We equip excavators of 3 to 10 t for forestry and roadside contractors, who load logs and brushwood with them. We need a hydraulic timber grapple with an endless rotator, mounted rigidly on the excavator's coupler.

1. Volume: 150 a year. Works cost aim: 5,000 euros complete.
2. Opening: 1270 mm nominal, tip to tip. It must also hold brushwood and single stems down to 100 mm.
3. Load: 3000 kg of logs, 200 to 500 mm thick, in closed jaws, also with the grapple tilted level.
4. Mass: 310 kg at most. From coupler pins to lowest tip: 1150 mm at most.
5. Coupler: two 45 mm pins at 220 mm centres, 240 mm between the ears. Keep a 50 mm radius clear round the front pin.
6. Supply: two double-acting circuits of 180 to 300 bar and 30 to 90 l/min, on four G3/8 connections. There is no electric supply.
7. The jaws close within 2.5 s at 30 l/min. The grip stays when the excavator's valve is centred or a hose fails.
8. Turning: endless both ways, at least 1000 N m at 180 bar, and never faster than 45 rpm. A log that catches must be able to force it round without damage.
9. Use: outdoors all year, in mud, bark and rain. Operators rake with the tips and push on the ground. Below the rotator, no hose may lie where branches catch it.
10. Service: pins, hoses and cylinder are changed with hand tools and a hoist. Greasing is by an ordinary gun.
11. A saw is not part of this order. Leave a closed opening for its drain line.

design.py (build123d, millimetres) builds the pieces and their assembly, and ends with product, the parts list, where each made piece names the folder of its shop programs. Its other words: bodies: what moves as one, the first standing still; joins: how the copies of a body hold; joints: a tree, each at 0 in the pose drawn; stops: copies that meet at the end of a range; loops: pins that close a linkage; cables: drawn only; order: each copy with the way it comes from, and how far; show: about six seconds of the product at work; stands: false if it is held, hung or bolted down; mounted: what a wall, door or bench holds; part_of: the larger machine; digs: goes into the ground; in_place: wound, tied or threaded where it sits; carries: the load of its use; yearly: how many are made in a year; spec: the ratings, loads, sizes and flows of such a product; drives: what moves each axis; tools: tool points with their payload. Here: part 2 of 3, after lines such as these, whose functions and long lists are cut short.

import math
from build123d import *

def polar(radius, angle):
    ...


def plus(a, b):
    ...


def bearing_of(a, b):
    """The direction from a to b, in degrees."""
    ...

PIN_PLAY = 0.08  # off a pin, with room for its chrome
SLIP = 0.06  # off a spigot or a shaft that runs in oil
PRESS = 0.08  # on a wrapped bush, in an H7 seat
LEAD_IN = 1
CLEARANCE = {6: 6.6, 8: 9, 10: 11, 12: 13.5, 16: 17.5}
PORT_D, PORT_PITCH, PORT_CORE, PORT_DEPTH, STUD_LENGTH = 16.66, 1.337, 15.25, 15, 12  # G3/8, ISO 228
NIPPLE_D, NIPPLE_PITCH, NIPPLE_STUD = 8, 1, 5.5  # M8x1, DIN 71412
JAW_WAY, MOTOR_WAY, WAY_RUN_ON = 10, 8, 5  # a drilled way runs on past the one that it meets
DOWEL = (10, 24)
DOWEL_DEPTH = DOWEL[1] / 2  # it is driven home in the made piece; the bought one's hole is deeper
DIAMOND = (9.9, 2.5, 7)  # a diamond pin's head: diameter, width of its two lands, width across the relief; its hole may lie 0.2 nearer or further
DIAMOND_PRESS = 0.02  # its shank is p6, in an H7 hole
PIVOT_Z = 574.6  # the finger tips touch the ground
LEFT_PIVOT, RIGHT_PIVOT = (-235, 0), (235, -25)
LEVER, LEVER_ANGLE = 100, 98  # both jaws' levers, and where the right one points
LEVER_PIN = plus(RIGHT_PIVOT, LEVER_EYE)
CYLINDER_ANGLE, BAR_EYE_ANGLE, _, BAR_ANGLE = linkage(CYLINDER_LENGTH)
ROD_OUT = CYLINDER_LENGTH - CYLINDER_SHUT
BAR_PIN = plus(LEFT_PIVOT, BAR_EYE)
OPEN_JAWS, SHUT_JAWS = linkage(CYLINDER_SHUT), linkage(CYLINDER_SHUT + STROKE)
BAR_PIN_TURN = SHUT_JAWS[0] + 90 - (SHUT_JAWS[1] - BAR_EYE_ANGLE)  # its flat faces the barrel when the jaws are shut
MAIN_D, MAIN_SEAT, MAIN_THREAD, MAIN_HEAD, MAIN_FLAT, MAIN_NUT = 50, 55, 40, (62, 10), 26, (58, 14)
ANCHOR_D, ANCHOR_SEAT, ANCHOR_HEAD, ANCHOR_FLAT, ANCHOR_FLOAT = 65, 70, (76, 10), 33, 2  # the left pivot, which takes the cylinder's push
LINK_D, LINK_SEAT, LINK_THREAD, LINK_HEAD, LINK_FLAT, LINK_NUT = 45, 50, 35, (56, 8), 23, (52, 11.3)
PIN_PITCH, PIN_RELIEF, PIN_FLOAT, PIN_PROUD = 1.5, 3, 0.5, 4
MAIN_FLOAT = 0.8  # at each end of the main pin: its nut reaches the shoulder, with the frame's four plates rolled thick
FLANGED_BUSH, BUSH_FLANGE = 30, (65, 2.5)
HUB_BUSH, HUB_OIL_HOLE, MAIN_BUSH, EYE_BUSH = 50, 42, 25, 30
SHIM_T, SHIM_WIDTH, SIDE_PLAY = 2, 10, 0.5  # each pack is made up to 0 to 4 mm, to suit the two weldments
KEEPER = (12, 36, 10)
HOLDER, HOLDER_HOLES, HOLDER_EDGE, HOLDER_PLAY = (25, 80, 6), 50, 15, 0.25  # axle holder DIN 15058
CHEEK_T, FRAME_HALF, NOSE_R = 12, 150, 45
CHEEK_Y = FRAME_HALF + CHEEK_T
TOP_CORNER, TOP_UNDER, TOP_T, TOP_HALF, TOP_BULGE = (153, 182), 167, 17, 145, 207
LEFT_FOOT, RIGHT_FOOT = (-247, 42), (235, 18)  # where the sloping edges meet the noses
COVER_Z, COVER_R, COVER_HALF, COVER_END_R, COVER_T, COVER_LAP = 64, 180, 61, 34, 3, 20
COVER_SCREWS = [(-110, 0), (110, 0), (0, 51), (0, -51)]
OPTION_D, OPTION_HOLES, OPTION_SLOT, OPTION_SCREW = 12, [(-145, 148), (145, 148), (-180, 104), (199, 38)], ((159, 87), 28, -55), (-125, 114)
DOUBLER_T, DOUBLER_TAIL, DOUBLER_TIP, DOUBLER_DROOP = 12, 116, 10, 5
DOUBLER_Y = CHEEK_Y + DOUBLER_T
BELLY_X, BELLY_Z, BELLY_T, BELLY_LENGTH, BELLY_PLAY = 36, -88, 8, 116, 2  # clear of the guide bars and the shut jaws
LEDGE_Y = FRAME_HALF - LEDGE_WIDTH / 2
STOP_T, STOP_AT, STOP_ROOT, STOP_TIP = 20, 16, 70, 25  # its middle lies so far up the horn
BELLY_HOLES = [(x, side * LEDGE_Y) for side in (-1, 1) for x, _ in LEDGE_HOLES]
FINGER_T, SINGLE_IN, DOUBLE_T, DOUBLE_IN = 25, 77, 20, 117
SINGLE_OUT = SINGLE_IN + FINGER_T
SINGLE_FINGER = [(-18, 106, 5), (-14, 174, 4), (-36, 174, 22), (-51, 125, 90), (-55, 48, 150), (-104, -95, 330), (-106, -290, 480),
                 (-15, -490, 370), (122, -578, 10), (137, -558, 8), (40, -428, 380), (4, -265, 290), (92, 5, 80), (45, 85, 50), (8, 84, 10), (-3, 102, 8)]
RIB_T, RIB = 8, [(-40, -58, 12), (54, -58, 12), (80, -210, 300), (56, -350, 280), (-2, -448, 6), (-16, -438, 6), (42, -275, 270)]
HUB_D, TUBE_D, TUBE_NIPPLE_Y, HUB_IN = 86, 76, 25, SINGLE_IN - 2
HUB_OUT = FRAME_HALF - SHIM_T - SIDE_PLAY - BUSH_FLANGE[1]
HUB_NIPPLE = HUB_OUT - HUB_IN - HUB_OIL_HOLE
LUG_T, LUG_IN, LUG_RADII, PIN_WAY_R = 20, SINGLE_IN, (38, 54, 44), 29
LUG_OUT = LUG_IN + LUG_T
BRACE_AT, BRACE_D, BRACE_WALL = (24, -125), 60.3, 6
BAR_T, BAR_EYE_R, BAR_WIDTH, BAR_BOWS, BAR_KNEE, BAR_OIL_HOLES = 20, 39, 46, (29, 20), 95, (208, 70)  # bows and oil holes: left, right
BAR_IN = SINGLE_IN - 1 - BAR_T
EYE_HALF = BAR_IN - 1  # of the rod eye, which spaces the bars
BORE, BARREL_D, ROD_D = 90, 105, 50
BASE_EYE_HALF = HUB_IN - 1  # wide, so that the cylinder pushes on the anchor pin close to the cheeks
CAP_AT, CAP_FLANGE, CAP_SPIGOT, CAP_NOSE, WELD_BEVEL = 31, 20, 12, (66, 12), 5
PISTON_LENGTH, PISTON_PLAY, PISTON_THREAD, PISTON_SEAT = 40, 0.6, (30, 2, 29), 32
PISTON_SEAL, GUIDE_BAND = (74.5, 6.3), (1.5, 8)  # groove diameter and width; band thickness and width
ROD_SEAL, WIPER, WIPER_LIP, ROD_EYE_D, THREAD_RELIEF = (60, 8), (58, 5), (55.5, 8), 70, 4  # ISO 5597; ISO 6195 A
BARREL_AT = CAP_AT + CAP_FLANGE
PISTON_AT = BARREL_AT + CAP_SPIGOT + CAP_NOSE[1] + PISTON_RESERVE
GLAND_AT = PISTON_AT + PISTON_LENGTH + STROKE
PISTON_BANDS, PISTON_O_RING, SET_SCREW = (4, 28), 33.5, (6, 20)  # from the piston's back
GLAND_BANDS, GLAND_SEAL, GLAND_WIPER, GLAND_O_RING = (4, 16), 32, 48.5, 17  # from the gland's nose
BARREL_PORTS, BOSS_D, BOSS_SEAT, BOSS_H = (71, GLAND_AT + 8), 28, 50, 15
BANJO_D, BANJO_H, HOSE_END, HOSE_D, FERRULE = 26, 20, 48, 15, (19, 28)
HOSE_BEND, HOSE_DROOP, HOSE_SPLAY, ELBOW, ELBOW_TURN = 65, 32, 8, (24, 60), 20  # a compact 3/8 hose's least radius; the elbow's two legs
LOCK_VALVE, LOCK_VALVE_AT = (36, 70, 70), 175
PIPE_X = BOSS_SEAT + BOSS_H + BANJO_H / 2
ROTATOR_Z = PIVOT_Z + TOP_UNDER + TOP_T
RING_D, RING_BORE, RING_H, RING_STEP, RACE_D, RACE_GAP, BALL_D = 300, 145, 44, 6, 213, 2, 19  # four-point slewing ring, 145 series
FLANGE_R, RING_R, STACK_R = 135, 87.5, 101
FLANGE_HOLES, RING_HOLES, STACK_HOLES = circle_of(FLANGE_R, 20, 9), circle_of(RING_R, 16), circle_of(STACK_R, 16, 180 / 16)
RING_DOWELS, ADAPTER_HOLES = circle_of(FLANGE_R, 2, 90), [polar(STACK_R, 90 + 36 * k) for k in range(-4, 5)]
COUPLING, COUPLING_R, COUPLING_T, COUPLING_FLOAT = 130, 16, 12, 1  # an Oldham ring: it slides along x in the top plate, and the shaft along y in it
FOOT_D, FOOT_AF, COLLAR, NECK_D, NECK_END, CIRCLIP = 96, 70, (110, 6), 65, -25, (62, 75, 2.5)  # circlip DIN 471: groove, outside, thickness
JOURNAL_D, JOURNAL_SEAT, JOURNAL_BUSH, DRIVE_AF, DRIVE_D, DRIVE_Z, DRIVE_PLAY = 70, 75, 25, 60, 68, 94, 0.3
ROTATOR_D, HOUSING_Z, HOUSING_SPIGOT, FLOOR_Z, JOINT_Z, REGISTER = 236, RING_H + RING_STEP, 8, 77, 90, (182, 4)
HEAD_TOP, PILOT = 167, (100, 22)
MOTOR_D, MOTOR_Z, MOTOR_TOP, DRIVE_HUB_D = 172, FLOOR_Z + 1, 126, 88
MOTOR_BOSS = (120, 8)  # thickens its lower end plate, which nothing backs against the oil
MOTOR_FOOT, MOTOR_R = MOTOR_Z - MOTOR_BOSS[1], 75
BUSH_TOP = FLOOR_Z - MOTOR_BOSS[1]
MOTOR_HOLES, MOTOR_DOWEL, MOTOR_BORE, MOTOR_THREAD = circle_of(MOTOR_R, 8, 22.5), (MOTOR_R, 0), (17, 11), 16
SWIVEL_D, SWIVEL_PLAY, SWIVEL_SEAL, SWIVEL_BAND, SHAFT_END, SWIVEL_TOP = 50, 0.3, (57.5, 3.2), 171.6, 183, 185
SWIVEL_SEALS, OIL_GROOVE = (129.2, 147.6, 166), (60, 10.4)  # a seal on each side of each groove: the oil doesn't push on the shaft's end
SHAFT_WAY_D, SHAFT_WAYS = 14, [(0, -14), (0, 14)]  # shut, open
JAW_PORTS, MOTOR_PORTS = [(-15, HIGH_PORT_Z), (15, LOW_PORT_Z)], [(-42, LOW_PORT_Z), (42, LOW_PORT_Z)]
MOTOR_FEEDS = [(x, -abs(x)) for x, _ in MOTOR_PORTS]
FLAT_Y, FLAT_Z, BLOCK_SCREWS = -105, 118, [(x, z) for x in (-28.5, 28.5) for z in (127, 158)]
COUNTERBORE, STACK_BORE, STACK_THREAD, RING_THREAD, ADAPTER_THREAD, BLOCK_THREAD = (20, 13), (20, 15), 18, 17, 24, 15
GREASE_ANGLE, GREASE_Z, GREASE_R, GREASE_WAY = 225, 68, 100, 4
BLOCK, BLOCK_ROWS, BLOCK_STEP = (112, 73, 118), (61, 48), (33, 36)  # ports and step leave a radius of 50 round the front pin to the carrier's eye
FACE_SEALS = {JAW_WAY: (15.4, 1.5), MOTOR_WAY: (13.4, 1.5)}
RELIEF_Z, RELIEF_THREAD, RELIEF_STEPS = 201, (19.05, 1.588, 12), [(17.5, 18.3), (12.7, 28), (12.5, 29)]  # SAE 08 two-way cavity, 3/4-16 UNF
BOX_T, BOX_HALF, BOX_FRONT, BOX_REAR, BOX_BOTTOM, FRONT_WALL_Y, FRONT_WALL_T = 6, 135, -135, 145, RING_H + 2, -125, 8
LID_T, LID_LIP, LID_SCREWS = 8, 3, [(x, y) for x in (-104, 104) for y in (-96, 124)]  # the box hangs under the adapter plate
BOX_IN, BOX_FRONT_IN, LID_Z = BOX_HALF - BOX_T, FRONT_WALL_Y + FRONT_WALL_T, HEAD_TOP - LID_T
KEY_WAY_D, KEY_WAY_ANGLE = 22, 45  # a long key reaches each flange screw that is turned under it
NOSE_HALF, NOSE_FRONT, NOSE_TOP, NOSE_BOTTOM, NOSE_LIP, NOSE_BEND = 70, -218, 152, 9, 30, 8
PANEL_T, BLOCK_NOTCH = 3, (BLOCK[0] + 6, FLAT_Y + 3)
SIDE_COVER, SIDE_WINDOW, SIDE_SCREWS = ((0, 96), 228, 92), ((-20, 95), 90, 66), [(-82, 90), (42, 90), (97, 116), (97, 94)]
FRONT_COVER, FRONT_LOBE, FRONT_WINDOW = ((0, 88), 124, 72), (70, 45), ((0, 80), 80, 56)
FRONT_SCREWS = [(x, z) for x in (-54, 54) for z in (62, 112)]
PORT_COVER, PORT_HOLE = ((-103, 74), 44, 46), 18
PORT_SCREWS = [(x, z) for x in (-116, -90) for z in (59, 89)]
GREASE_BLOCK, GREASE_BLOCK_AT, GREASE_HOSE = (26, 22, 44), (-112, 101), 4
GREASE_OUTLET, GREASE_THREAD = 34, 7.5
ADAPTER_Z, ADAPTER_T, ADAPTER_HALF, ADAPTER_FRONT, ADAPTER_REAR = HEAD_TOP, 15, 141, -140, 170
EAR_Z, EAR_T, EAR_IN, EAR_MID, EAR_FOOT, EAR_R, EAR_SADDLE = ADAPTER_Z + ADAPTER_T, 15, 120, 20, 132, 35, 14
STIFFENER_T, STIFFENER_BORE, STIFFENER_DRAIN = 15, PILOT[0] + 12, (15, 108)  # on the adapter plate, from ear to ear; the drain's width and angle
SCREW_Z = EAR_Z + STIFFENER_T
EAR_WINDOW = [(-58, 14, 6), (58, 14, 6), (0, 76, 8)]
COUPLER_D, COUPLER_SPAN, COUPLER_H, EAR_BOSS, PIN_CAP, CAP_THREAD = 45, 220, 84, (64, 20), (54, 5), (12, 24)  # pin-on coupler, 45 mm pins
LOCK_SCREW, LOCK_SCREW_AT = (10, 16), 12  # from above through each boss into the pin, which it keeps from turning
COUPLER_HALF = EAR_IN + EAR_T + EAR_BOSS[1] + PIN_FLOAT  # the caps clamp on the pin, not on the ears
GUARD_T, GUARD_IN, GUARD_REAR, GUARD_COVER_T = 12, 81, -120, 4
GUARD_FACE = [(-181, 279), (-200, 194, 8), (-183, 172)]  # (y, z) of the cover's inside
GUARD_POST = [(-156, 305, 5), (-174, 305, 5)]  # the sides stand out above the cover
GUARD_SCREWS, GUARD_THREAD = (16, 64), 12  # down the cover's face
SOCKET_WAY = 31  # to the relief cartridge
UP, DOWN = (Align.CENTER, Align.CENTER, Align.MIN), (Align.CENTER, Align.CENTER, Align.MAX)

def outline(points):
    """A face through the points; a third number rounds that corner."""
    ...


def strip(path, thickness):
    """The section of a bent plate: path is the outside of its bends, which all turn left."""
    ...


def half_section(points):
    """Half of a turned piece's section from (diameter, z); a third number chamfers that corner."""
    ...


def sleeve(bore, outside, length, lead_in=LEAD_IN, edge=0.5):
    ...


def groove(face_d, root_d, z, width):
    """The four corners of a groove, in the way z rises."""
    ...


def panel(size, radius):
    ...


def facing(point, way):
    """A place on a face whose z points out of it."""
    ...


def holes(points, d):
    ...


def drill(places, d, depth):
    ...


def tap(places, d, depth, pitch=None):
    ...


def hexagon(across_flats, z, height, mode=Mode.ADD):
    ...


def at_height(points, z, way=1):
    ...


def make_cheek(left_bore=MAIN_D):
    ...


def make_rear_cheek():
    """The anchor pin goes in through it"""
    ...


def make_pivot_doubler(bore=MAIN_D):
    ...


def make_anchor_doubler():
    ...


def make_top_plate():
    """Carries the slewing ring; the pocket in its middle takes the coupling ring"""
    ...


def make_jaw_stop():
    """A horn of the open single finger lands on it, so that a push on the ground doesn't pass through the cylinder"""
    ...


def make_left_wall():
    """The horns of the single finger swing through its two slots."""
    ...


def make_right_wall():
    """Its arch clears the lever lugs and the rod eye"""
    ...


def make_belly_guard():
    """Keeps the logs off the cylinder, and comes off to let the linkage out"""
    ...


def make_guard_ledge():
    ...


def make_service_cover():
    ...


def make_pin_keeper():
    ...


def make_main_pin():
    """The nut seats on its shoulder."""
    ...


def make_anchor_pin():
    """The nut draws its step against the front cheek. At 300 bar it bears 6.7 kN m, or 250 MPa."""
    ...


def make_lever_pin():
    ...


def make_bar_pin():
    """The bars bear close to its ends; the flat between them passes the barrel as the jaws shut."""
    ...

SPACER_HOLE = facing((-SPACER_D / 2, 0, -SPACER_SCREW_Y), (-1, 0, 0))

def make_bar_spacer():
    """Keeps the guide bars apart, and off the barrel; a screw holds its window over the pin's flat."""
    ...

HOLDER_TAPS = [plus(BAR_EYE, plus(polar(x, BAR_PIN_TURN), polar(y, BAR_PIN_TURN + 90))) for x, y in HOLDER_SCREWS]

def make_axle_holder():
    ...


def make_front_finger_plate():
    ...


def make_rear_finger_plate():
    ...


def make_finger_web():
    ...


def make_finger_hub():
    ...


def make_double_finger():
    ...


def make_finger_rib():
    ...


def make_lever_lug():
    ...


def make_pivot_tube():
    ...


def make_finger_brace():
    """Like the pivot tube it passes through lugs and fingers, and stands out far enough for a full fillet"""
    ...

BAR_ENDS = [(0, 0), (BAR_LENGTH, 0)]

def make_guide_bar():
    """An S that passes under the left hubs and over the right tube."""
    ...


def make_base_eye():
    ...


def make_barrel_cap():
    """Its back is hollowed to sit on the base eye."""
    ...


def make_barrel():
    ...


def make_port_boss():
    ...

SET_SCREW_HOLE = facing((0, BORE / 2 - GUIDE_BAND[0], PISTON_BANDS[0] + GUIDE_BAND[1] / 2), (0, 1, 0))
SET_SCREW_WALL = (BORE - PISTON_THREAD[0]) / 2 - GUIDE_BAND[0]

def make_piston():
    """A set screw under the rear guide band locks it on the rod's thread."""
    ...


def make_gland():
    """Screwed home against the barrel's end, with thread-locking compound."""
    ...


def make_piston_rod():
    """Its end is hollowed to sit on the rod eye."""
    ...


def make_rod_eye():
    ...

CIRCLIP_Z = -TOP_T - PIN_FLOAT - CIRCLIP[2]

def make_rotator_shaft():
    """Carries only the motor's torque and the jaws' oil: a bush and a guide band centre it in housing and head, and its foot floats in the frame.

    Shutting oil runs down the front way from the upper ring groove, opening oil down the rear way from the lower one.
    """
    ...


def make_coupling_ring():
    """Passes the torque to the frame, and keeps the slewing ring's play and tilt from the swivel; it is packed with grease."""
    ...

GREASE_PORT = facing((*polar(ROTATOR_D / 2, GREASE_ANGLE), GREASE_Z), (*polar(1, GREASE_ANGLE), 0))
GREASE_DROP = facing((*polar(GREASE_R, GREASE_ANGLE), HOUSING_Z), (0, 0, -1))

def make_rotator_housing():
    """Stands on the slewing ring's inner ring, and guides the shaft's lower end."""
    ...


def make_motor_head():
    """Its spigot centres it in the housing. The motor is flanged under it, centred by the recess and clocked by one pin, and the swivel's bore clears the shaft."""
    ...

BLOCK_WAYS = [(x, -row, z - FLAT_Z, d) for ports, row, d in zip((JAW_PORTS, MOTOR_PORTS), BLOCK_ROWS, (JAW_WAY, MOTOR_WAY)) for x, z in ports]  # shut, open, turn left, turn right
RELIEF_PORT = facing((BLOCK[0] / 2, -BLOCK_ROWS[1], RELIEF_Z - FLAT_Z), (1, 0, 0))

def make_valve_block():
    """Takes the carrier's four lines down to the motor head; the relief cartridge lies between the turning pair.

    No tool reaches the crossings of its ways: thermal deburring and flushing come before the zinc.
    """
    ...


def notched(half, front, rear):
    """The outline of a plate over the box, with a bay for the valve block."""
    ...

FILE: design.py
def key_way():
    """The bay in lid and floor through which a key reaches the flange screws."""
    with BuildSketch() as sketch:
        with Locations(polar(FLANGE_R / 2, KEY_WAY_ANGLE)):
            SlotCenterToCenter(FLANGE_R, KEY_WAY_D, rotation=KEY_WAY_ANGLE)
    return sketch.sketch


def make_head_lid():
    """Lies round the motor head, so that the adapter's screws clamp no sheet."""
    with BuildPart() as part:
        with BuildSketch():
            add(notched(BOX_HALF + LID_LIP, BOX_FRONT - LID_LIP, BOX_REAR + LID_LIP))
            add(key_way(), mode=Mode.SUBTRACT)
            holes([(0, 0)], ROTATOR_D + 2)
            holes(LID_SCREWS, 8)
        extrude(amount=LID_T)
    return part.part


def wall(start, end):
    return outline([(start, BOX_BOTTOM), (end, BOX_BOTTOM), (end, LID_Z), (start, LID_Z)])


def make_side_wall():
    with BuildPart() as part:
        with BuildSketch():
            add(wall(BOX_FRONT, BOX_REAR))
            add(panel(SIDE_WINDOW, 12), mode=Mode.SUBTRACT)
            holes(SIDE_SCREWS, 6)
        extrude(amount=BOX_T)
    return part.part


def make_rear_wall():
    with BuildPart() as part:
        extrude(wall(-BOX_IN, BOX_IN), BOX_T)
    return part.part


def make_left_front_wall():
    with BuildPart() as part:
        with BuildSketch():
            add(wall(-BOX_IN, -NOSE_HALF))
            holes([PORT_COVER[0], plus(GREASE_BLOCK_AT, (0, GREASE_OUTLET))], PORT_HOLE)
            holes(PORT_SCREWS, 8)
        extrude(amount=FRONT_WALL_T)
    return part.part


def make_right_front_wall():
    with BuildPart() as part:
        extrude(wall(NOSE_HALF, BOX_IN), FRONT_WALL_T)
    return part.part


def make_head_floor():
    """Open to the front and bayed, so that it passes the valve block and the grease elbow"""
    front, rear = BOX_FRONT_IN, BOX_REAR - BOX_T
    with BuildPart() as part:
        with BuildSketch():
            add(outline([(BOX_IN, front), (BOX_IN, rear), (-BOX_IN, rear), (-BOX_IN, front), (BOX_T - NOSE_HALF, front), (0, 0), (NOSE_HALF - BOX_T, front)]))
            add(key_way(), mode=Mode.SUBTRACT)
            holes([(0, 0)], ROTATOR_D + 6)
            holes([polar(ROTATOR_D / 2 + 7, GREASE_ANGLE)], 28)
        extrude(amount=BOX_T)
    return part.part


def make_nose_side():
    rear, radius = BOX_FRONT_IN, NOSE_BEND + BOX_T
    with BuildPart() as part:
        extrude(outline([(rear, BOX_BOTTOM), (rear, NOSE_TOP), (NOSE_FRONT, NOSE_TOP, radius), (NOSE_FRONT, NOSE_BOTTOM, radius), (-158, NOSE_BOTTOM, 6), (-142, BOX_BOTTOM, 6)]), BOX_T)
    return part.part


NOSE = [(NOSE_FRONT + NOSE_LIP, NOSE_TOP), (NOSE_FRONT, NOSE_TOP, NOSE_BEND + BOX_T), (NOSE_FRONT, NOSE_BOTTOM, NOSE_BEND + BOX_T), (NOSE_FRONT + NOSE_LIP, NOSE_BOTTOM)]


def make_nose_front():
    with BuildPart() as part:
        extrude(strip(NOSE, BOX_T), NOSE_HALF - BOX_T, both=True)
        with BuildSketch(Plane((NOSE_FRONT, 0, 0), x_dir=(0, 0, 1), z_dir=(-1, 0, 0))):
            add(panel(FRONT_WINDOW, 12))
            with Locations(*FRONT_SCREWS):
                Circle(6 / 2)
        extrude(amount=-BOX_T, mode=Mode.SUBTRACT)
    return part.part


def screwed_cover(size, screws, d):
    with BuildPart() as part:
        with BuildSketch():
            add(panel(size, 6))
            holes(screws, CLEARANCE[d])
        extrude(amount=PANEL_T)
    return part.part


def make_side_cover():
    return screwed_cover(SIDE_COVER, SIDE_SCREWS, 6)


def make_port_cover():
    """Shuts the way for a saw's drain line."""
    return screwed_cover(PORT_COVER, PORT_SCREWS, 8)


def make_front_cover():
    with BuildPart() as part:
        with BuildSketch():
            add(panel(FRONT_COVER, 6))
            with Locations((0, FRONT_LOBE[0])):
                Circle(FRONT_LOBE[1])
            holes(FRONT_SCREWS, CLEARANCE[6])
        extrude(amount=PANEL_T)
    return part.part


GREASE_PORTS = [facing((0, -GREASE_BLOCK[1], GREASE_OUTLET), (0, -1, 0)), facing((0, 0, GREASE_OUTLET), (0, 1, 0))]


def make_grease_block():
    """Brings the slewing ring's greasing point outside the box, and to the front, where a gun goes straight on."""
    with BuildPart() as part:
        Box(*GREASE_BLOCK, align=(Align.CENTER, Align.MAX, Align.MIN))
        drill(GREASE_PORTS[:1], NIPPLE_D, GREASE_BLOCK[1])
    return part.part


# ---------------------------------------------------------------- Coupler adapter

def adapter_face(half, front, rear, bore):
    with BuildSketch() as sketch:
        add(notched(half, front, rear))
        holes([(0, 0)], bore)
        holes(ADAPTER_HOLES, CLEARANCE[16])
        holes(LID_SCREWS, CLEARANCE[8])
        holes([polar(FLANGE_R, KEY_WAY_ANGLE)], KEY_WAY_D)
    return sketch.sketch


def make_adapter_plate():
    with BuildPart() as part:
        extrude(adapter_face(ADAPTER_HALF, ADAPTER_FRONT, ADAPTER_REAR, PILOT[0]), ADAPTER_T)
    return part.part


def make_adapter_stiffener():
    """Doubles the plate where it bends between the ears and the screws. Its bore clears the head's vent, and drains to the rear between two screws"""
    with BuildPart() as part:
        with BuildSketch():
            add(adapter_face(EAR_IN, EAR_MID - EAR_FOOT, EAR_MID + EAR_FOOT, STIFFENER_BORE))
            Rectangle(2 * EAR_FOOT, STIFFENER_DRAIN[0], rotation=STIFFENER_DRAIN[1], align=(Align.MIN, Align.CENTER), mode=Mode.SUBTRACT)
        extrude(amount=STIFFENER_T)
    return part.part


EAR_EYES = [(side * COUPLER_SPAN / 2, COUPLER_H) for side in (-1, 1)]


def make_adapter_ear():
    eye, top = COUPLER_SPAN / 2, COUPLER_H + EAR_R
    half = [(EAR_FOOT, 0), (eye + EAR_R + 3, top, EAR_R), (60, top, 60), (30, top - EAR_SADDLE, 60)]
    with BuildPart() as part:
        with BuildSketch():
            add(outline(half + [(-x, *rest) for x, *rest in half[::-1]]))
            add(outline(EAR_WINDOW), mode=Mode.SUBTRACT)
            holes(EAR_EYES, COUPLER_D)
        extrude(amount=EAR_T)
    return part.part


LOCK_TAP = facing((0, EAR_BOSS[0] / 2, LOCK_SCREW_AT), (0, 1, 0))
LOCK_SEATS = [facing((0, COUPLER_D / 2, side * (EAR_IN + EAR_T + LOCK_SCREW_AT)), (0, 1, 0)) for side in (-1, 1)]
LOCK_SEAT = (LOCK_SCREW[0] + 0.5, LOCK_SCREW[1] - (EAR_BOSS[0] - COUPLER_D) / 2 + 0.5)


def make_ear_boss():
    with BuildPart() as part:
        revolve(half_section([(COUPLER_D, 0), (EAR_BOSS[0], 0, 0.5), (*EAR_BOSS, 2), (COUPLER_D, EAR_BOSS[1], LEAD_IN)]), Axis.Z)
        drill([LOCK_TAP], LOCK_SCREW[0], EAR_BOSS[0] / 2)
    return part.part


def make_coupler_pin():
    d = COUPLER_D - PIN_PLAY
    with BuildPart() as part:
        revolve(half_section([(0, -COUPLER_HALF), (d, -COUPLER_HALF, 1.5), (d, COUPLER_HALF, 1.5), (0, COUPLER_HALF)]), Axis.Z)
        tap([facing((0, 0, side * COUPLER_HALF), (0, 0, side)) for side in (-1, 1)], *CAP_THREAD)
        drill(LOCK_SEATS, *LOCK_SEAT)
    return part.part


def make_pin_cap():
    with BuildPart() as part:
        with BuildSketch():
            Circle(PIN_CAP[0] / 2)
            holes([(0, 0)], CLEARANCE[12])
        extrude(amount=PIN_CAP[1])
    return part.part


GUARD_SLOPE = bearing_of(GUARD_FACE[0], GUARD_FACE[1])
GUARD_OUT = polar(1, GUARD_SLOPE - 90)
GUARD_HOLES = [plus(GUARD_FACE[0], polar(down, GUARD_SLOPE)) for down in GUARD_SCREWS]


def make_left_guard_side():
    with BuildPart() as part:
        extrude(outline([*GUARD_FACE, (ADAPTER_FRONT - 1, GUARD_FACE[2][1]), (ADAPTER_FRONT - 1, EAR_Z), (GUARD_REAR, EAR_Z), *GUARD_POST]), GUARD_T)
        tap([facing((*hole, GUARD_T / 2), (*GUARD_OUT, 0)) for hole in GUARD_HOLES], 6, GUARD_THREAD)
    return part.part


def make_right_guard_side():
    with BuildPart() as part:
        add(make_left_guard_side())
        drill(at_height([(FLAT_Y - BLOCK_ROWS[1], RELIEF_Z)], GUARD_T), SOCKET_WAY, GUARD_T)
    return part.part


def make_guard_cover():
    """Shields the carrier's four hose ends."""
    with BuildPart() as part:
        extrude(strip(GUARD_FACE, -GUARD_COVER_T), GUARD_IN + GUARD_T + 2, both=True)
        drill([facing((*hole, side * (GUARD_IN + GUARD_T / 2)), (-GUARD_OUT[0], -GUARD_OUT[1], 0)) for hole in GUARD_HOLES for side in (-1, 1)], CLEARANCE[6], GUARD_COVER_T)
    return part.part


# ---------------------------------------------------------------- Bought parts, to their catalogue sizes

def shank(d, length):
    return [(0, -length), (d, -length, 0.6), (d, 0)]


def make_cap_screw(d, length):
    """ISO 4762"""
    head, key = {6: (10, 5), 8: (13, 6), 10: (16, 8), 12: (18, 10), 16: (24, 14)}[d]
    with BuildPart() as part:
        revolve(half_section([*shank(d, length), (head, 0), (head, d, d / 10), (0, d)]), Axis.Z)
        hexagon(key, 0.45 * d, d, Mode.SUBTRACT)
    return part.part


def make_button_screw(d, length):
    """ISO 7380"""
    head, key = {6: (10.5, 4), 8: (14, 5)}[d]
    with BuildPart() as part:
        with BuildSketch(Plane.XZ):
            with BuildLine():
                Polyline((0.4 * d, 0.55 * d), (0, 0.55 * d), (0, -length), (d / 2 - 0.6, -length), (d / 2, 0.6 - length), (d / 2, 0), (head / 2, 0), (head / 2, d / 12))
                RadiusArc((head / 2, d / 12), (0.4 * d, 0.55 * d), -d)
            make_face()
        revolve(axis=Axis.Z)
        hexagon(key, 0.2 * d, d, Mode.SUBTRACT)
    return part.part


def make_hex_bolt(d, length):
    """ISO 4017"""
    flats, height = {10: (16, 6.4), 12: (18, 7.5)}[d]
    with BuildPart() as part:
        hexagon(flats, 0, height)
        revolve(half_section([(0, 0), (flats * 1.2, 0), (flats * 1.2, height, flats / 9), (0, height)]), Axis.Z, mode=Mode.INTERSECT)
        revolve(half_section([*shank(d, length), (0, 0)]), Axis.Z)
    return part.part


def make_set_screw(d, length):
    """ISO 4026"""
    with BuildPart() as part:
        revolve(half_section([(0, -length), (d, -length, 1), (d, 0, 0.5), (0, 0)]), Axis.Z)
        hexagon(d / 2, -0.6 * d, d, Mode.SUBTRACT)
    return part.part


def make_lock_nut(thread, size):
    """Slotted round nut with a nylon insert, type GUK"""
    d, height = size
    with BuildPart() as part:
        revolve(half_section([(thread, 0), (d, 0, 0.5), (d, height, 3), (thread, height)]), Axis.Z)
        with PolarLocations(d / 2, 4, 45):
            Box(5, 6, height, align=UP, mode=Mode.SUBTRACT)
    return part.part


def make_washer(bore, width, thickness):
    with BuildPart() as part:
        with BuildSketch():
            Circle(bore / 2 + width)
            holes([(0, 0)], bore + 0.2)
        extrude(amount=thickness)
    return part.part


def make_circlip():
    """DIN 471, without its lugs"""
    bore, outside, thickness = CIRCLIP
    with BuildPart() as part:
        with BuildSketch():
            Circle(outside / 2)
            holes([(0, 0)], bore)
            with Locations((-outside / 2, 0)):
                Rectangle(outside - bore + 2, 6, mode=Mode.SUBTRACT)
        extrude(amount=thickness)
    return part.part


def make_bush(bore, seat, length, oil_hole=None, flange=None):
    """Wrapped steel bush with sintered bronze and a polymer lining, ISO 3547"""
    rim = [(flange[0], 0), flange, (seat + PRESS, flange[1])] if flange else [(seat + PRESS, 0, 0.5)]
    with BuildPart() as part:
        revolve(half_section([(bore, 0, 0.3), *rim, (seat + PRESS, length, 0.5), (bore, length, 0.3)]), Axis.Z)
        if oil_hole:
            drill([facing((seat, 0, oil_hole), (1, 0, 0))], 5, seat)
    return part.part


def make_o_ring(bore, cord):
    with BuildPart() as part:
        Torus((bore + cord) / 2, cord / 2)
    return part.part


def make_seal(inner, outer, width):
    """A seal for a groove of these sizes, drawn free: it stands proud of both its seats."""
    proud, side, bevel = (outer - inner) / 14, 0.3, min(width / 3, (outer - inner) / 4.5)
    with BuildPart() as part:
        revolve(half_section([(inner - proud, side, bevel), (outer + proud, side, bevel), (outer + proud, width - side, bevel), (inner - proud, width - side, bevel)]), Axis.Z)
    return part.part


def make_wiper():
    """Its lip stands out of the gland, drawn free."""
    (outer, width), (_, height) = WIPER, WIPER_LIP
    with BuildPart() as part:
        revolve(half_section([(ROD_D + 1, 0.3), (outer + 0.5, 0.3, 0.8), (outer + 0.5, width - 0.3, 0.8), (ROD_D + 4.5, width - 0.3), (ROD_D + 1, height),
                              (ROD_D - 0.6, height), (ROD_D + 1, width)]), Axis.Z)
    return part.part


def make_guide_band(inner, outer):
    with BuildPart() as part:
        revolve(sleeve(inner, outer, GUIDE_BAND[1] - 0.1, 0.3, 0.3), Axis.Z)
    return part.part


def make_grease_nipple():
    """DIN 71412 A"""
    with BuildPart() as part:
        revolve(half_section([*shank(NIPPLE_D, NIPPLE_STUD), (6, 0), (6, 4), (4.6, 5.5), (6.5, 7.5), (6.5, 9), (4, 10.5), (0, 10.5)]), Axis.Z)
        hexagon(9, 0, 3)
    return part.part


def make_grease_stud():
    with BuildPart() as part:
        revolve(half_section([*shank(NIPPLE_D, NIPPLE_STUD), (8, 0), (8, 10, 0.5), (0, 10)]), Axis.Z)
        hexagon(10, 0, 7)
        drill(at_height([(0, 0)], 10), 3, 10 + NIPPLE_STUD)
    return part.part


def make_grease_elbow():
    with BuildPart() as part:
        revolve(half_section([*shank(NIPPLE_D, NIPPLE_STUD), (9, 0), (9, 16, 0.5), (0, 16)]), Axis.Z)
        hexagon(10, 0, 4)
        with Locations(facing((0, 0, 10), (1, 0, 0))):
            Cylinder(4, 13, align=UP)
        drill(at_height([(0, 0)], 12), 3, 12 + NIPPLE_STUD)
        drill([facing((13, 0, 10), (1, 0, 0))], 2.5, 13)
    return part.part


def make_port_stud(length, body):
    """A G3/8 stud with a G3/8 hose end on a hexagon body; a flow regulator's spool is left out"""
    with BuildPart() as part:
        revolve(half_section([*shank(PORT_D, STUD_LENGTH), (21, 0), (21, 2), (PORT_D, 2), (PORT_D, length, LEAD_IN), (0, length)]), Axis.Z)
        hexagon(22, 2, body)
        drill(at_height([(0, 0)], length), JAW_WAY, length + STUD_LENGTH)
    return part.part


ELBOW_END = Pos(0, 0, ELBOW[0]) * Rot(0, 45, 0) * Pos(0, 0, ELBOW[1])


def make_hose_stud():
    """An adjustable 45 degree elbow, with its hose's swivel nut and ferrule drawn on"""
    stem, leg = ELBOW
    with BuildPart() as part:
        revolve(half_section([*shank(PORT_D, STUD_LENGTH), (21, 0), (21, 2), (18, 2), (18, stem), (0, stem)]), Axis.Z)
        hexagon(22, 2, 7)
        with Locations((0, 0, stem)):
            Sphere(10)
        with Locations(ELBOW_END):
            Cylinder(7.5, leg, align=DOWN)
            Cylinder(FERRULE[0] / 2, FERRULE[1], align=DOWN)
        with BuildSketch(Plane(ELBOW_END).offset(-FERRULE[1] - 4)):
            RegularPolygon(11, 6, major_radius=False)
        extrude(amount=-16)
        drill([ELBOW_END], JAW_WAY - 0.5, leg + 2)
        drill(at_height([(0, 0)], -STUD_LENGTH, -1), JAW_WAY, STUD_LENGTH + stem + 2)
    return part.part


def make_banjo_bolt():
    """DIN 7643"""
    with BuildPart() as part:
        revolve(half_section([*shank(PORT_D, BANJO_H + STUD_LENGTH), (0, 0)]), Axis.Z)
        hexagon(22, 0, 7)
        drill(at_height([(0, 0)], -BANJO_H - STUD_LENGTH, -1), 11, BANJO_H + STUD_LENGTH - 4)
        drill([facing((0, PORT_D, -BANJO_H / 2), (0, 1, 0))], 8, 2 * PORT_D)
    return part.part


def banjo_room():
    return half_section([(0, 0), (PORT_D + 0.1, 0), *groove(PORT_D + 0.1, BANJO_D - 4, 4, BANJO_H - 8), (PORT_D + 0.1, BANJO_H), (0, BANJO_H)])


def make_hose_banjo():
    with BuildPart() as part:
        Cylinder(BANJO_D / 2, BANJO_H, align=UP)
        with Locations(facing((0, 0, BANJO_H / 2), (1, 0, 0))):
            Cylinder(7, HOSE_END, align=UP)
        with Locations(facing((HOSE_END, 0, BANJO_H / 2), (1, 0, 0))):
            Cylinder(FERRULE[0] / 2, FERRULE[1], align=DOWN)
        revolve(banjo_room(), Axis.Z, mode=Mode.SUBTRACT)
        drill([facing((HOSE_END, 0, BANJO_H / 2), (1, 0, 0))], JAW_WAY, HOSE_END)
    return part.part


VALVE_INLETS = [facing((PIPE_X, side * LOCK_VALVE[1] / 2, LOCK_VALVE_AT), (0, side, 0)) for side in (1, -1)]


def make_lock_valve():
    """Double load-holding valve with a shock relief for each side of the piston, and its two pipes and banjo eyes; its poppets are left out"""
    with BuildPart() as part:
        with Locations((PIPE_X, 0, LOCK_VALVE_AT)):
            Box(*LOCK_VALVE)
        chamfer(part.edges(), 1.5)
        for at, inlet, side in zip(BARREL_PORTS, VALVE_INLETS, (-1, 1)):
            eye, reach = facing((BOSS_SEAT + BOSS_H, 0, at), (1, 0, 0)), abs(at - LOCK_VALVE_AT)
            with Locations(eye):
                Cylinder(BANJO_D / 2, BANJO_H, align=UP)
            with Locations(facing((PIPE_X, 0, at), (0, 0, side))):
                Cylinder(7, reach - 20, align=DOWN)
            with Locations(facing((PIPE_X, 0, LOCK_VALVE_AT + side * LOCK_VALVE[2] / 2), (0, 0, side))):
                Cylinder(11, 14, align=UP)
            with BuildSketch(Plane((PIPE_X, side * 23, LOCK_VALVE_AT + side * LOCK_VALVE[2] / 2), x_dir=(1, 0, 0), z_dir=(0, 0, side))):
                RegularPolygon(9.5, 6, major_radius=False)  # the relief's cartridge
            extrude(amount=28)
            with Locations(eye):
                add(Solid.revolve(banjo_room(), 360, Axis.Z), mode=Mode.SUBTRACT)
            drill([facing((PIPE_X, 0, at), (0, 0, side))], JAW_WAY, reach - 20)
            drill([inlet], PORT_D, PORT_DEPTH + 2)
            inner, outer = Vector(PIPE_X, -side * 20, LOCK_VALVE_AT + side * 2), Vector(PIPE_X, side * 1, LOCK_VALVE_AT + side * 24)
            drill([facing(inner, inner - outer)], JAW_WAY + 1, (inner - outer).length)
    return part.part


def make_relief_cartridge():
    """Relief valve that opens either way, for an SAE 08 cavity"""
    (thread, _, depth), (nose_d, nose) = RELIEF_THREAD, RELIEF_STEPS[1]
    with BuildPart() as part:
        revolve(half_section([(0, 1 - nose), (nose_d, 1 - nose, 0.5), (nose_d, 2 - depth), (thread, 2 - depth), (thread, 0), (22, 0), (22, 2), (14, 2), (14, 24, LEAD_IN), (0, 24)]), Axis.Z)
        hexagon(22, 2, 10)
    return part.part


def make_slewing_outer_ring():
    with BuildPart() as part:
        revolve(sleeve(RACE_D + RACE_GAP, RING_D, RING_H, edge=LEAD_IN), Axis.Z)
        with Locations((0, 0, HOUSING_Z / 2)):
            Torus(RACE_D / 2, BALL_D / 2 + 0.05, mode=Mode.SUBTRACT)
        drill(at_height(FLANGE_HOLES, RING_H), CLEARANCE[12], RING_H)
        drill(at_height(FLANGE_HOLES, RING_H), *COUNTERBORE)
        drill(at_height(RING_DOWELS, 0, -1), DOWEL[0], DOWEL_DEPTH + 1)
    return part.part


def make_slewing_inner_ring():
    """With its row of balls as one bead, and without its two lip seals"""
    with BuildPart() as part:
        revolve(half_section([(RING_BORE, RING_STEP, LEAD_IN), (RACE_D - RACE_GAP, RING_STEP, 0.5), (RACE_D - RACE_GAP, HOUSING_Z, 0.5), (RING_BORE, HOUSING_Z, LEAD_IN)]), Axis.Z)
        with Locations((0, 0, HOUSING_Z / 2)):
            Torus(RACE_D / 2, BALL_D / 2)
        drill(at_height(RING_HOLES, RING_STEP, -1), CLEARANCE[12], RING_H)
        drill(at_height(RING_HOLES, RING_STEP, -1), *COUNTERBORE)
        drill([GREASE_DROP * Rot(180, 0, 0)], GREASE_WAY, RING_H / 2)
    return part.part


def hub_outside(play=0):
    """The motor's output between the case's two shaft seals."""
    d = DRIVE_HUB_D + play
    return [(d, MOTOR_FOOT), *groove(d, d + 10, MOTOR_Z + 12 - play, MOTOR_TOP - MOTOR_Z - 24 + 2 * play), (d, MOTOR_TOP - 1 + play)]


def make_motor_case():
    """A closed hollow-shaft motor, built in as a rotator's core, and of no catalogue size. Its gear set, commutator, end plates, bearings and drain check valves are inside, and not drawn"""
    d = MOTOR_D - SLIP
    with BuildPart() as part:
        revolve(half_section([(MOTOR_BOSS[0], MOTOR_FOOT, LEAD_IN), (MOTOR_BOSS[0], MOTOR_Z), (d, MOTOR_Z, LEAD_IN), (d, MOTOR_TOP, LEAD_IN),
                              (DRIVE_HUB_D + 0.2, MOTOR_TOP), *hub_outside(0.2)[-2::-1]]), Axis.Z)
        drill(at_height(MOTOR_HOLES, MOTOR_TOP), CLEARANCE[10], MOTOR_TOP - MOTOR_Z)
        drill(at_height(MOTOR_HOLES, MOTOR_Z, -1), *MOTOR_BORE)
        drill(at_height([MOTOR_DOWEL], MOTOR_TOP), DOWEL[0], DOWEL_DEPTH + 1)
        drill(at_height(MOTOR_FEEDS, MOTOR_TOP), *FACE_SEALS[MOTOR_WAY])
        drill(at_height(MOTOR_FEEDS, MOTOR_TOP), MOTOR_WAY, 10)
    return part.part


def make_drive_hub():
    """The motor's hollow output."""
    with BuildPart() as part:
        revolve(half_section([(JOURNAL_D + 1, MOTOR_FOOT, LEAD_IN), *hub_outside(), (0, MOTOR_TOP - 1), (0, DRIVE_Z + 1), (JOURNAL_D + 1, DRIVE_Z + 1)]), Axis.Z)
        hexagon(DRIVE_AF + DRIVE_PLAY, DRIVE_Z, MOTOR_TOP - DRIVE_Z, Mode.SUBTRACT)
    return part.part


def make_dowel():
    """ISO 8734"""
    d, length = DOWEL
    with BuildPart() as part:
        revolve(half_section([(0, -length / 2), (d, -length / 2, 1), (d, length / 2, 1), (0, length / 2)]), Axis.Z)
    return part.part


def make_diamond_pin():
    """Its round shank is pressed in. Its head bears only along y, and is relieved along x, which points away from the round fit that it works with."""
    d, length, (head, land, width) = DOWEL[0] + DIAMOND_PRESS, DOWEL[1], DIAMOND
    shoulder = math.sqrt(head ** 2 - land ** 2) / 2
    with BuildPart() as part:
        revolve(half_section([(0, -length / 2), (d, -length / 2, 1), (d, 0), (head, 0), (head, length / 2, 1), (0, length / 2)]), Axis.Z)
        for side in (-1, 1):
            relief = [(land / 2, d), (land / 2, shoulder), (width / 2, 0), (land / 2, -shoulder), (land / 2, -d), (d, -d), (d, d)]
            extrude(outline([(side * x, y) for x, y in relief]), length / 2, mode=Mode.SUBTRACT)
    return part.part


# ---------------------------------------------------------------- Where the pieces stand

def upright(point, y, turn=0):
    """A plate drawn as (x, z) with its origin at a point of the linkage; its thickness runs from y to the front."""
    return Pos(point[0], y, PIVOT_Z + point[1]) * Rot(90, 0, 0) * Rot(0, 0, turn)


def both(point, inner, thickness, turn=0):
    """Two like plates, the front one first, with their inner faces at inner from the middle."""
    return [upright(point, -inner, turn), upright(point, inner + thickness, turn)]


def ends(point, y, turn=0):
    """Two round pieces that point inward from y at the front and at the rear; x points to turn."""
    return [upright(point, -y, turn) * Rot(180, 0, 0), upright(point, y, turn)]


def edgewise(x):
    """A plate of the head drawn as (y, z); its thickness runs from x to the right."""
    return Location(Plane((x, 0, ROTATOR_Z), x_dir=(0, 1, 0), z_dir=(1, 0, 0)))


def head_on(y, x=0, z=0):
    """A plate or screw of the head that faces the front."""
    return Pos(x, y, ROTATOR_Z + z) * Rot(90, 0, 0)


def level(z, point=(0, 0)):
    return Pos(*point, ROTATOR_Z + z)


def sloping(side, foot):
    """An end wall, from the top corner down the cheek's edge, with its thickness inward."""
    top = (side * TOP_CORNER[0], TOP_CORNER[1])
    up = polar(1, bearing_of(foot, top))
    return Location(Plane((top[0], 0, PIVOT_Z + top[1]), x_dir=(0, -side, 0), z_dir=(-side * up[1], 0, side * up[0])))


def world(point, y=0):
    return [point[0], y, PIVOT_Z + point[1]]

def spot(place, x=0, y=0, z=0):
    return list((place * Pos(x, y, z)).position)


def way(place, x=0, y=0, z=1):
    return list(Vector(spot(place, x, y, z)) - place.position)


ORIGIN, FLIP = (0, 0), Rot(180, 0, 0)
CYLINDER = upright(LEFT_PIVOT, 0, CYLINDER_ANGLE) * Location(Plane.YZ)  # z along the rod, x up, y to the front
PISTON, GLAND = CYLINDER * Pos(0, 0, PISTON_AT + ROD_OUT), CYLINDER * Pos(0, 0, GLAND_AT)
BASE_EYE, ROD_EYE = upright(LEFT_PIVOT, BASE_EYE_HALF, CYLINDER_ANGLE), upright(LEVER_PIN, EYE_HALF, CYLINDER_ANGLE)
BARS, HUBS, TUBE = both(BAR_PIN, BAR_IN, BAR_T, BAR_ANGLE), [upright(LEFT_PIVOT, -HUB_OUT, 180) * FLIP, upright(LEFT_PIVOT, HUB_OUT)], upright(RIGHT_PIVOT, HUB_OUT)
DOUBLER_TURNS = [(LEFT_PIVOT, -DOUBLER_DROOP), (RIGHT_PIVOT, 180 + DOUBLER_DROOP)]
REAR_LEFT, REAR_RIGHT = (upright(pivot, DOUBLER_Y, turn) for pivot, turn in DOUBLER_TURNS)
VALVE_BLOCK, GREASER = level(FLAT_Z, (0, FLAT_Y)), level(GREASE_BLOCK_AT[1], (GREASE_BLOCK_AT[0], FRONT_WALL_Y))
GREASE_ELBOW = level(0) * Location(Plane(GREASE_PORT.position, x_dir=(0, 0, 1), z_dir=(*polar(1, GREASE_ANGLE), 0)))
HOSE_BANJOS = [level(NECK_END - BANJO_H, point) * Rot(0, 0, side * HOSE_SPLAY) for point, side in zip(SHAFT_WAYS, (-1, 1))]
HOSE_STUDS = [CYLINDER * Location(Plane(inlet.position, x_dir=(-math.sin(math.radians(ELBOW_TURN)), 0, math.cos(math.radians(ELBOW_TURN))), z_dir=way(inlet))) for inlet in VALVE_INLETS]
BAR_PIN_MIDDLE = upright(BAR_PIN, 0, BAR_PIN_TURN)
HORN = upright(LEFT_PIVOT, 0, OPEN_JAWS[1] - BAR_EYE_ANGLE) * Pos(*SINGLE_FINGER[0][:2]) * Rot(0, 0, bearing_of(*SINGLE_FINGER[:2]) - 90)  # open: y up its leading edge, x away from it
JAW_STOPS = [HORN * Location(Plane((0, STOP_AT + side * STOP_T / 2, -side * FRAME_HALF), x_dir=(1, 0, 0), z_dir=(0, -side, 0))) for side in (-1, 1)]
COUPLER_PINS = [(EAR_MID + y, EAR_Z + z) for y, z in EAR_EYES]
BELLY = Pos(BELLY_X, 0, PIVOT_Z + BELLY_Z)


def coupler_ends(x):
    return [Location(Plane((side * x, y, ROTATOR_Z + z), x_dir=(0, side, 0), z_dir=(side, 0, 0))) for y, z in COUPLER_PINS for side in (-1, 1)]


if __name__ == "__main__":
    doubler, keeper, service_cover, jaw_stop = make_pivot_doubler(), make_pin_keeper(), make_service_cover(), make_jaw_stop()
    hub, double_finger, rib, lug, guide_bar, port_boss = make_finger_hub(), make_double_finger(), make_finger_rib(), make_lever_lug(), make_guide_bar(), make_port_boss()
    side_wall, side_cover, nose_side, ear, ear_boss = make_side_wall(), make_side_cover(), make_nose_side(), make_adapter_ear(), make_ear_boss()
    coupler_pin, pin_cap, ledge, lid_screw = make_coupler_pin(), make_pin_cap(), make_guard_ledge(), make_cap_screw(8, 40)
    flanged_bush, main_bush = make_bush(MAIN_D, MAIN_SEAT, FLANGED_BUSH, flange=BUSH_FLANGE), make_bush(ANCHOR_D, ANCHOR_SEAT, MAIN_BUSH)
    hub_bush, thrust_washer = make_bush(ANCHOR_D, ANCHOR_SEAT, HUB_BUSH, HUB_OIL_HOLE), make_washer(ANCHOR_D, SHIM_WIDTH, BUSH_FLANGE[1])
    anchor_shim, main_shim = make_washer(ANCHOR_D, SHIM_WIDTH, SHIM_T), make_washer(MAIN_D, SHIM_WIDTH, SHIM_T)
    bar_bush, eye_bush = make_bush(LINK_D, LINK_SEAT, BAR_T, BAR_T / 2), make_bush(LINK_D, LINK_SEAT, EYE_BUSH)
    piston_band, rod_band = make_guide_band(BORE - 2 * GUIDE_BAND[0], BORE - SLIP), make_guide_band(ROD_D, ROD_D + 2 * GUIDE_BAND[0])
    nipple, banjo_bolt, hose_banjo, hose_stud = make_grease_nipple(), make_banjo_bolt(), make_hose_banjo(), make_hose_stud()
    line_adaptor, flow_regulator, diamond_pin, main_nut = make_port_stud(22, 9), make_port_stud(42, 29), make_diamond_pin(), make_lock_nut(MAIN_THREAD, MAIN_NUT)
    swivel_seal, port_o_ring, jaw_o_ring = make_seal(SWIVEL_D, *SWIVEL_SEAL), make_o_ring(9, 2), make_o_ring(11, 2)
    flange_screw, ring_screw, stack_screw, motor_screw = make_cap_screw(12, 55), make_cap_screw(12, 45), make_cap_screw(12, 40), make_cap_screw(10, 50)
    adapter_screw, block_screw, lock_screw = make_cap_screw(16, 50), make_cap_screw(8, 85), make_set_screw(*LOCK_SCREW)
    cover_screw, port_screw, panel_screw, guard_screw = make_button_screw(8, 16), make_button_screw(8, 12), make_button_screw(6, 10), make_cap_screw(6, 14)
    short_bolt, cap_bolt, option_bolt = make_hex_bolt(10, 20), make_hex_bolt(12, 25), make_hex_bolt(10, 12)
    assembly = Compound(children=[
        level(ADAPTER_Z) * make_adapter_plate(),  # Adapter plate
        level(EAR_Z) * make_adapter_stiffener(),  # Adapter stiffener
        *[edgewise(x) * Pos(EAR_MID, EAR_Z) * ear for x in (-EAR_IN - EAR_T, EAR_IN)],  # Adapter ear
        *[place * ear_boss for place in coupler_ends(EAR_IN + EAR_T)],  # Ear boss
        *[edgewise(0) * Pos(*point) * coupler_pin for point in COUPLER_PINS],  # Coupler pin
        *[place * LOCK_TAP * lock_screw for place in coupler_ends(EAR_IN + EAR_T)],  # Lock screw
        *[place * pin_cap for place in coupler_ends(COUPLER_HALF)],  # Pin cap
        *[place * cap_bolt for place in coupler_ends(COUPLER_HALF + PIN_CAP[1])],  # Cap bolt
        edgewise(-GUARD_IN - GUARD_T) * make_left_guard_side(),  # Left guard side
        edgewise(GUARD_IN) * make_right_guard_side(),  # Right guard side
        edgewise(0) * make_guard_cover(),  # Guard cover
        *[edgewise(side * (GUARD_IN + GUARD_T / 2)) * facing(hole, GUARD_OUT) * Pos(0, 0, GUARD_COVER_T) * guard_screw for hole in GUARD_HOLES for side in (-1, 1)],  # Guard screw
        *[level(SCREW_Z, point) * adapter_screw for point in ADAPTER_HOLES],  # Adapter screw
        *[level(SCREW_Z, point) * lid_screw for point in LID_SCREWS],  # Lid screw
        level(LID_Z) * make_head_lid(),  # Head lid
        *[edgewise(x) * side_wall for x in (-BOX_HALF, BOX_IN)],  # Side wall
        head_on(BOX_REAR) * make_rear_wall(),  # Rear wall
        head_on(BOX_FRONT_IN) * make_left_front_wall(),  # Left front wall
        head_on(BOX_FRONT_IN) * make_right_front_wall(),  # Right front wall
        level(BOX_BOTTOM) * make_head_floor(),  # Head floor
        *[edgewise(x) * nose_side for x in (-NOSE_HALF, NOSE_HALF - BOX_T)],  # Nose side
        edgewise(0) * make_nose_front(),  # Nose front
        GREASER * make_grease_block(),  # Grease block
        *[edgewise(x) * side_cover for x in (-BOX_HALF - PANEL_T, BOX_HALF)],  # Side cover
        head_on(NOSE_FRONT) * make_front_cover(),  # Front cover
        head_on(FRONT_WALL_Y) * make_port_cover(),  # Port cover
        *[facing((side * (BOX_HALF + PANEL_T), y, ROTATOR_Z + z), (side, 0, 0)) * panel_screw for side in (-1, 1) for y, z in SIDE_SCREWS],  # Panel screw
        *[head_on(NOSE_FRONT - PANEL_T, *point) * panel_screw for point in FRONT_SCREWS],  # Panel screw
        *[head_on(FRONT_WALL_Y - PANEL_T, *point) * port_screw for point in PORT_SCREWS],  # Port screw
        GREASER * GREASE_PORTS[1] * make_grease_stud(),  # Grease stud
        GREASE_ELBOW * make_grease_elbow(),  # Grease elbow
        VALVE_BLOCK * make_valve_block(),  # Valve block
        VALVE_BLOCK * RELIEF_PORT * make_relief_cartridge(),  # Relief cartridge
        *[VALVE_BLOCK * Pos(x, y, BLOCK[2]) * line_adaptor for x, y, *_ in BLOCK_WAYS[:2]],  # Line adaptor
        *[VALVE_BLOCK * Pos(x, y, BLOCK[2]) * flow_regulator for x, y, *_ in BLOCK_WAYS[2:]],  # Flow regulator
        *[head_on(FLAT_Y - FACE_SEALS[JAW_WAY][1] / 2, *point) * jaw_o_ring for point in JAW_PORTS],  # Jaw O-ring
        *[head_on(FLAT_Y - FACE_SEALS[MOTOR_WAY][1] / 2, *point) * port_o_ring for point in MOTOR_PORTS],  # Port O-ring
        *[level(MOTOR_TOP - FACE_SEALS[MOTOR_WAY][1] / 2, point) * port_o_ring for point in MOTOR_FEEDS],  # Port O-ring
        *[head_on(FLAT_Y - BLOCK[1], *point) * block_screw for point in BLOCK_SCREWS],  # Block screw
        level(0) * make_motor_head(),  # Motor head
        *[level(z) * swivel_seal for z in SWIVEL_SEALS],  # Swivel seal
        level(SWIVEL_BAND) * rod_band,  # Swivel guide band
        level(0) * make_motor_case(),  # Motor case
        level(0) * make_drive_hub(),  # Drive hub
        *[level(MOTOR_Z + MOTOR_BORE[1], point) * FLIP * motor_screw for point in MOTOR_HOLES],  # Motor screw
        level(0, RING_DOWELS[0]) * make_dowel(),  # Dowel
        *[place * diamond_pin for place in (level(MOTOR_TOP, MOTOR_DOWEL) * FLIP, level(0, RING_DOWELS[1]) * Rot(0, 0, bearing_of(*RING_DOWELS)))],  # Diamond pin
        level(0) * make_rotator_housing(),  # Rotator housing
        level(BUSH_TOP - LEAD_IN - JOURNAL_BUSH) * make_bush(JOURNAL_D, JOURNAL_SEAT, JOURNAL_BUSH),  # Shaft bush
        *[level(HOUSING_Z + STACK_BORE[1], point) * FLIP * stack_screw for point in STACK_HOLES],  # Stack screw
        level(0) * make_slewing_inner_ring(),  # Slewing inner ring
        *[level(RING_STEP + COUNTERBORE[1], point) * FLIP * ring_screw for point in RING_HOLES],  # Ring screw
        level(0) * make_slewing_outer_ring(),  # Slewing outer ring
        *[level(RING_H - COUNTERBORE[1], point) * flange_screw for point in FLANGE_HOLES],  # Flange screw
        level(0) * make_rotator_shaft(),  # Rotator shaft
        level(-COUPLING_T) * make_coupling_ring(),  # Coupling ring
        level(CIRCLIP_Z) * make_circlip(),  # Circlip
        *[place * hose_banjo for place in HOSE_BANJOS],  # Hose banjo
        *[place * FLIP * banjo_bolt for place in HOSE_BANJOS],  # Hollow screw
        level(-TOP_T) * make_top_plate(),  # Top plate
        upright(ORIGIN, -FRAME_HALF) * make_cheek(),  # Cheek
        upright(ORIGIN, CHEEK_Y) * make_rear_cheek(),  # Rear cheek
        *[upright(pivot, -CHEEK_Y, turn) * doubler for pivot, turn in DOUBLER_TURNS],  # Pivot doubler
        REAR_RIGHT * doubler,  # Pivot doubler
        REAR_LEFT * make_anchor_doubler(),  # Anchor doubler
        *[place * jaw_stop for place in JAW_STOPS],  # Jaw stop
        sloping(-1, LEFT_FOOT) * make_left_wall(),  # Left wall
        sloping(1, RIGHT_FOOT) * make_right_wall(),  # Right wall
        *[BELLY * Pos(0, side * LEDGE_Y, BELLY_T) * ledge for side in (-1, 1)],  # Guard ledge
        BELLY * make_belly_guard(),  # Belly guard
        *[BELLY * Pos(*point) * FLIP * short_bolt for point in BELLY_HOLES],  # Belly bolt
        *[place * Pos(flat + PIN_FLOAT + KEEPER[0] / 2, 0, -KEEPER[2]) * keeper for place, flat in ((REAR_LEFT, ANCHOR_FLAT), (REAR_RIGHT, MAIN_FLAT))],  # Pin keeper
        *[place * service_cover for place in both((0, COVER_Z), CHEEK_Y, COVER_T)],  # Service cover
        *[facing(world(plus((0, COVER_Z), point), side * (CHEEK_Y + COVER_T)), (0, side, 0)) * cover_screw for side in (-1, 1) for point in COVER_SCREWS],  # Cover screw
        *[facing(world(OPTION_SCREW, side * CHEEK_Y), (0, side, 0)) * option_bolt for side in (-1, 1)],  # Blanking bolt
        REAR_LEFT * Pos(0, 0, -ANCHOR_FLOAT) * make_anchor_pin(),  # Anchor pin
        REAR_RIGHT * Pos(0, 0, -MAIN_FLOAT) * make_main_pin(),  # Main pin
        *[place * main_nut for place in (upright(LEFT_PIVOT, -DOUBLER_Y), upright(RIGHT_PIVOT, -DOUBLER_Y - MAIN_FLOAT))],  # Main nut
        *[place * anchor_shim for place in ends(LEFT_PIVOT, FRAME_HALF)],  # Anchor shim
        *[place * main_shim for place in ends(RIGHT_PIVOT, FRAME_HALF)],  # Main shim
        *[place * thrust_washer for place in ends(LEFT_PIVOT, FRAME_HALF - SHIM_T)],  # Thrust washer
        upright(LEFT_PIVOT, -SINGLE_IN) * make_front_finger_plate(),  # Front finger plate
        upright(LEFT_PIVOT, SINGLE_OUT) * make_rear_finger_plate(),  # Rear finger plate
        upright(LEFT_PIVOT, SINGLE_IN) * make_finger_web(),  # Finger web
        *[place * hub for place in HUBS],  # Finger hub
        *[place * Pos(0, 0, HUB_OUT - HUB_IN) * Rot(0, 0, 90) * FLIP * hub_bush for place in HUBS],  # Hub bush
        *[place * flanged_bush for place in ends(RIGHT_PIVOT, HUB_OUT + BUSH_FLANGE[1], 90)],  # Flanged bush
        *[place * main_bush for place in ends(LEFT_PIVOT, BASE_EYE_HALF)],  # Main bush
        BAR_PIN_MIDDLE * make_bar_spacer(),  # Bar spacer
        BAR_PIN_MIDDLE * SPACER_HOLE * make_cap_screw(6, 12),  # Spacer screw
        upright(BAR_PIN, SINGLE_OUT, BAR_PIN_TURN) * make_bar_pin(),  # Bar pin
        upright(BAR_PIN, SINGLE_OUT + HOLDER[2], BAR_PIN_TURN) * make_axle_holder(),  # Axle holder
        *[facing(world(plus(LEFT_PIVOT, point), SINGLE_OUT + HOLDER[2]), (0, 1, 0)) * short_bolt for point in HOLDER_TAPS],  # Holder bolt
        *[place * guide_bar for place in BARS],  # Guide bar
        *[place * Pos(*end) * Rot(0, 0, turn) * bar_bush for place in BARS for end, turn in zip(BAR_ENDS, BAR_OIL_HOLES)],  # Bar bush
        *[place * double_finger for place in both(RIGHT_PIVOT, DOUBLE_IN, DOUBLE_T)],  # Double finger
        *[place * rib for place in both(RIGHT_PIVOT, DOUBLE_IN - RIB_T, RIB_T)],  # Finger rib
        *[place * lug for place in both(RIGHT_PIVOT, LUG_IN, LUG_T)],  # Lever lug
        TUBE * make_pivot_tube(),  # Pivot tube
        upright(plus(RIGHT_PIVOT, BRACE_AT), HUB_OUT) * make_finger_brace(),  # Finger brace
        upright(LEVER_PIN, LUG_OUT + KEEPER[2], LEVER_ANGLE + 180) * Pos(LINK_FLAT + PIN_FLOAT + KEEPER[0] / 2, 0) * keeper,  # Pin keeper
        upright(LEVER_PIN, LUG_OUT, LEVER_ANGLE + 180) * make_lever_pin(),  # Lever pin
        upright(LEVER_PIN, -LUG_OUT - PIN_FLOAT) * make_lock_nut(LINK_THREAD, LINK_NUT),  # Lever nut
        BASE_EYE * make_base_eye(),  # Base eye
        CYLINDER * Pos(0, 0, CAP_AT) * make_barrel_cap(),  # Barrel cap
        CYLINDER * Pos(0, 0, BARREL_AT) * make_barrel(),  # Barrel
        *[CYLINDER * facing((BOSS_SEAT, 0, at), (1, 0, 0)) * port_boss for at in BARREL_PORTS],  # Port boss
        CYLINDER * make_lock_valve(),  # Lock valve
        *[CYLINDER * facing((BOSS_SEAT + BOSS_H + BANJO_H, 0, at), (1, 0, 0)) * banjo_bolt for at in BARREL_PORTS],  # Banjo bolt
        *[place * hose_stud for place in HOSE_STUDS],  # Hose stud
        GLAND * make_gland(),  # Gland
        GLAND * Pos(0, 0, GLAND_O_RING + 2) * make_o_ring(86.5, 3),  # Gland O-ring
        *[GLAND * Pos(0, 0, z) * rod_band for z in GLAND_BANDS],  # Rod guide band
        GLAND * Pos(0, 0, GLAND_SEAL) * make_seal(ROD_D, *ROD_SEAL),  # Rod seal
        GLAND * Pos(0, 0, GLAND_WIPER) * make_wiper(),  # Wiper
        PISTON * make_piston(),  # Piston
        *[PISTON * Pos(0, 0, z) * piston_band for z in PISTON_BANDS],  # Piston guide band
        PISTON * Pos(0, 0, (PISTON_LENGTH - PISTON_SEAL[1]) / 2) * make_seal(PISTON_SEAL[0], BORE, PISTON_SEAL[1]),  # Piston seal
        PISTON * Pos(0, 0, PISTON_O_RING + 1.7) * make_o_ring(31.5, 2.5),  # Piston O-ring
        PISTON * SET_SCREW_HOLE * Pos(0, 0, SET_SCREW[1] - SET_SCREW_WALL) * make_set_screw(*SET_SCREW),  # Set screw
        PISTON * make_piston_rod(),  # Piston rod
        ROD_EYE * make_rod_eye(),  # Rod eye
        *[place * eye_bush for place in ends(LEVER_PIN, EYE_HALF)],  # Eye bush
        *[place * facing((0, HUB_D / 2, HUB_NIPPLE), (0, 1, 0)) * nipple for place in HUBS],  # Grease nipple
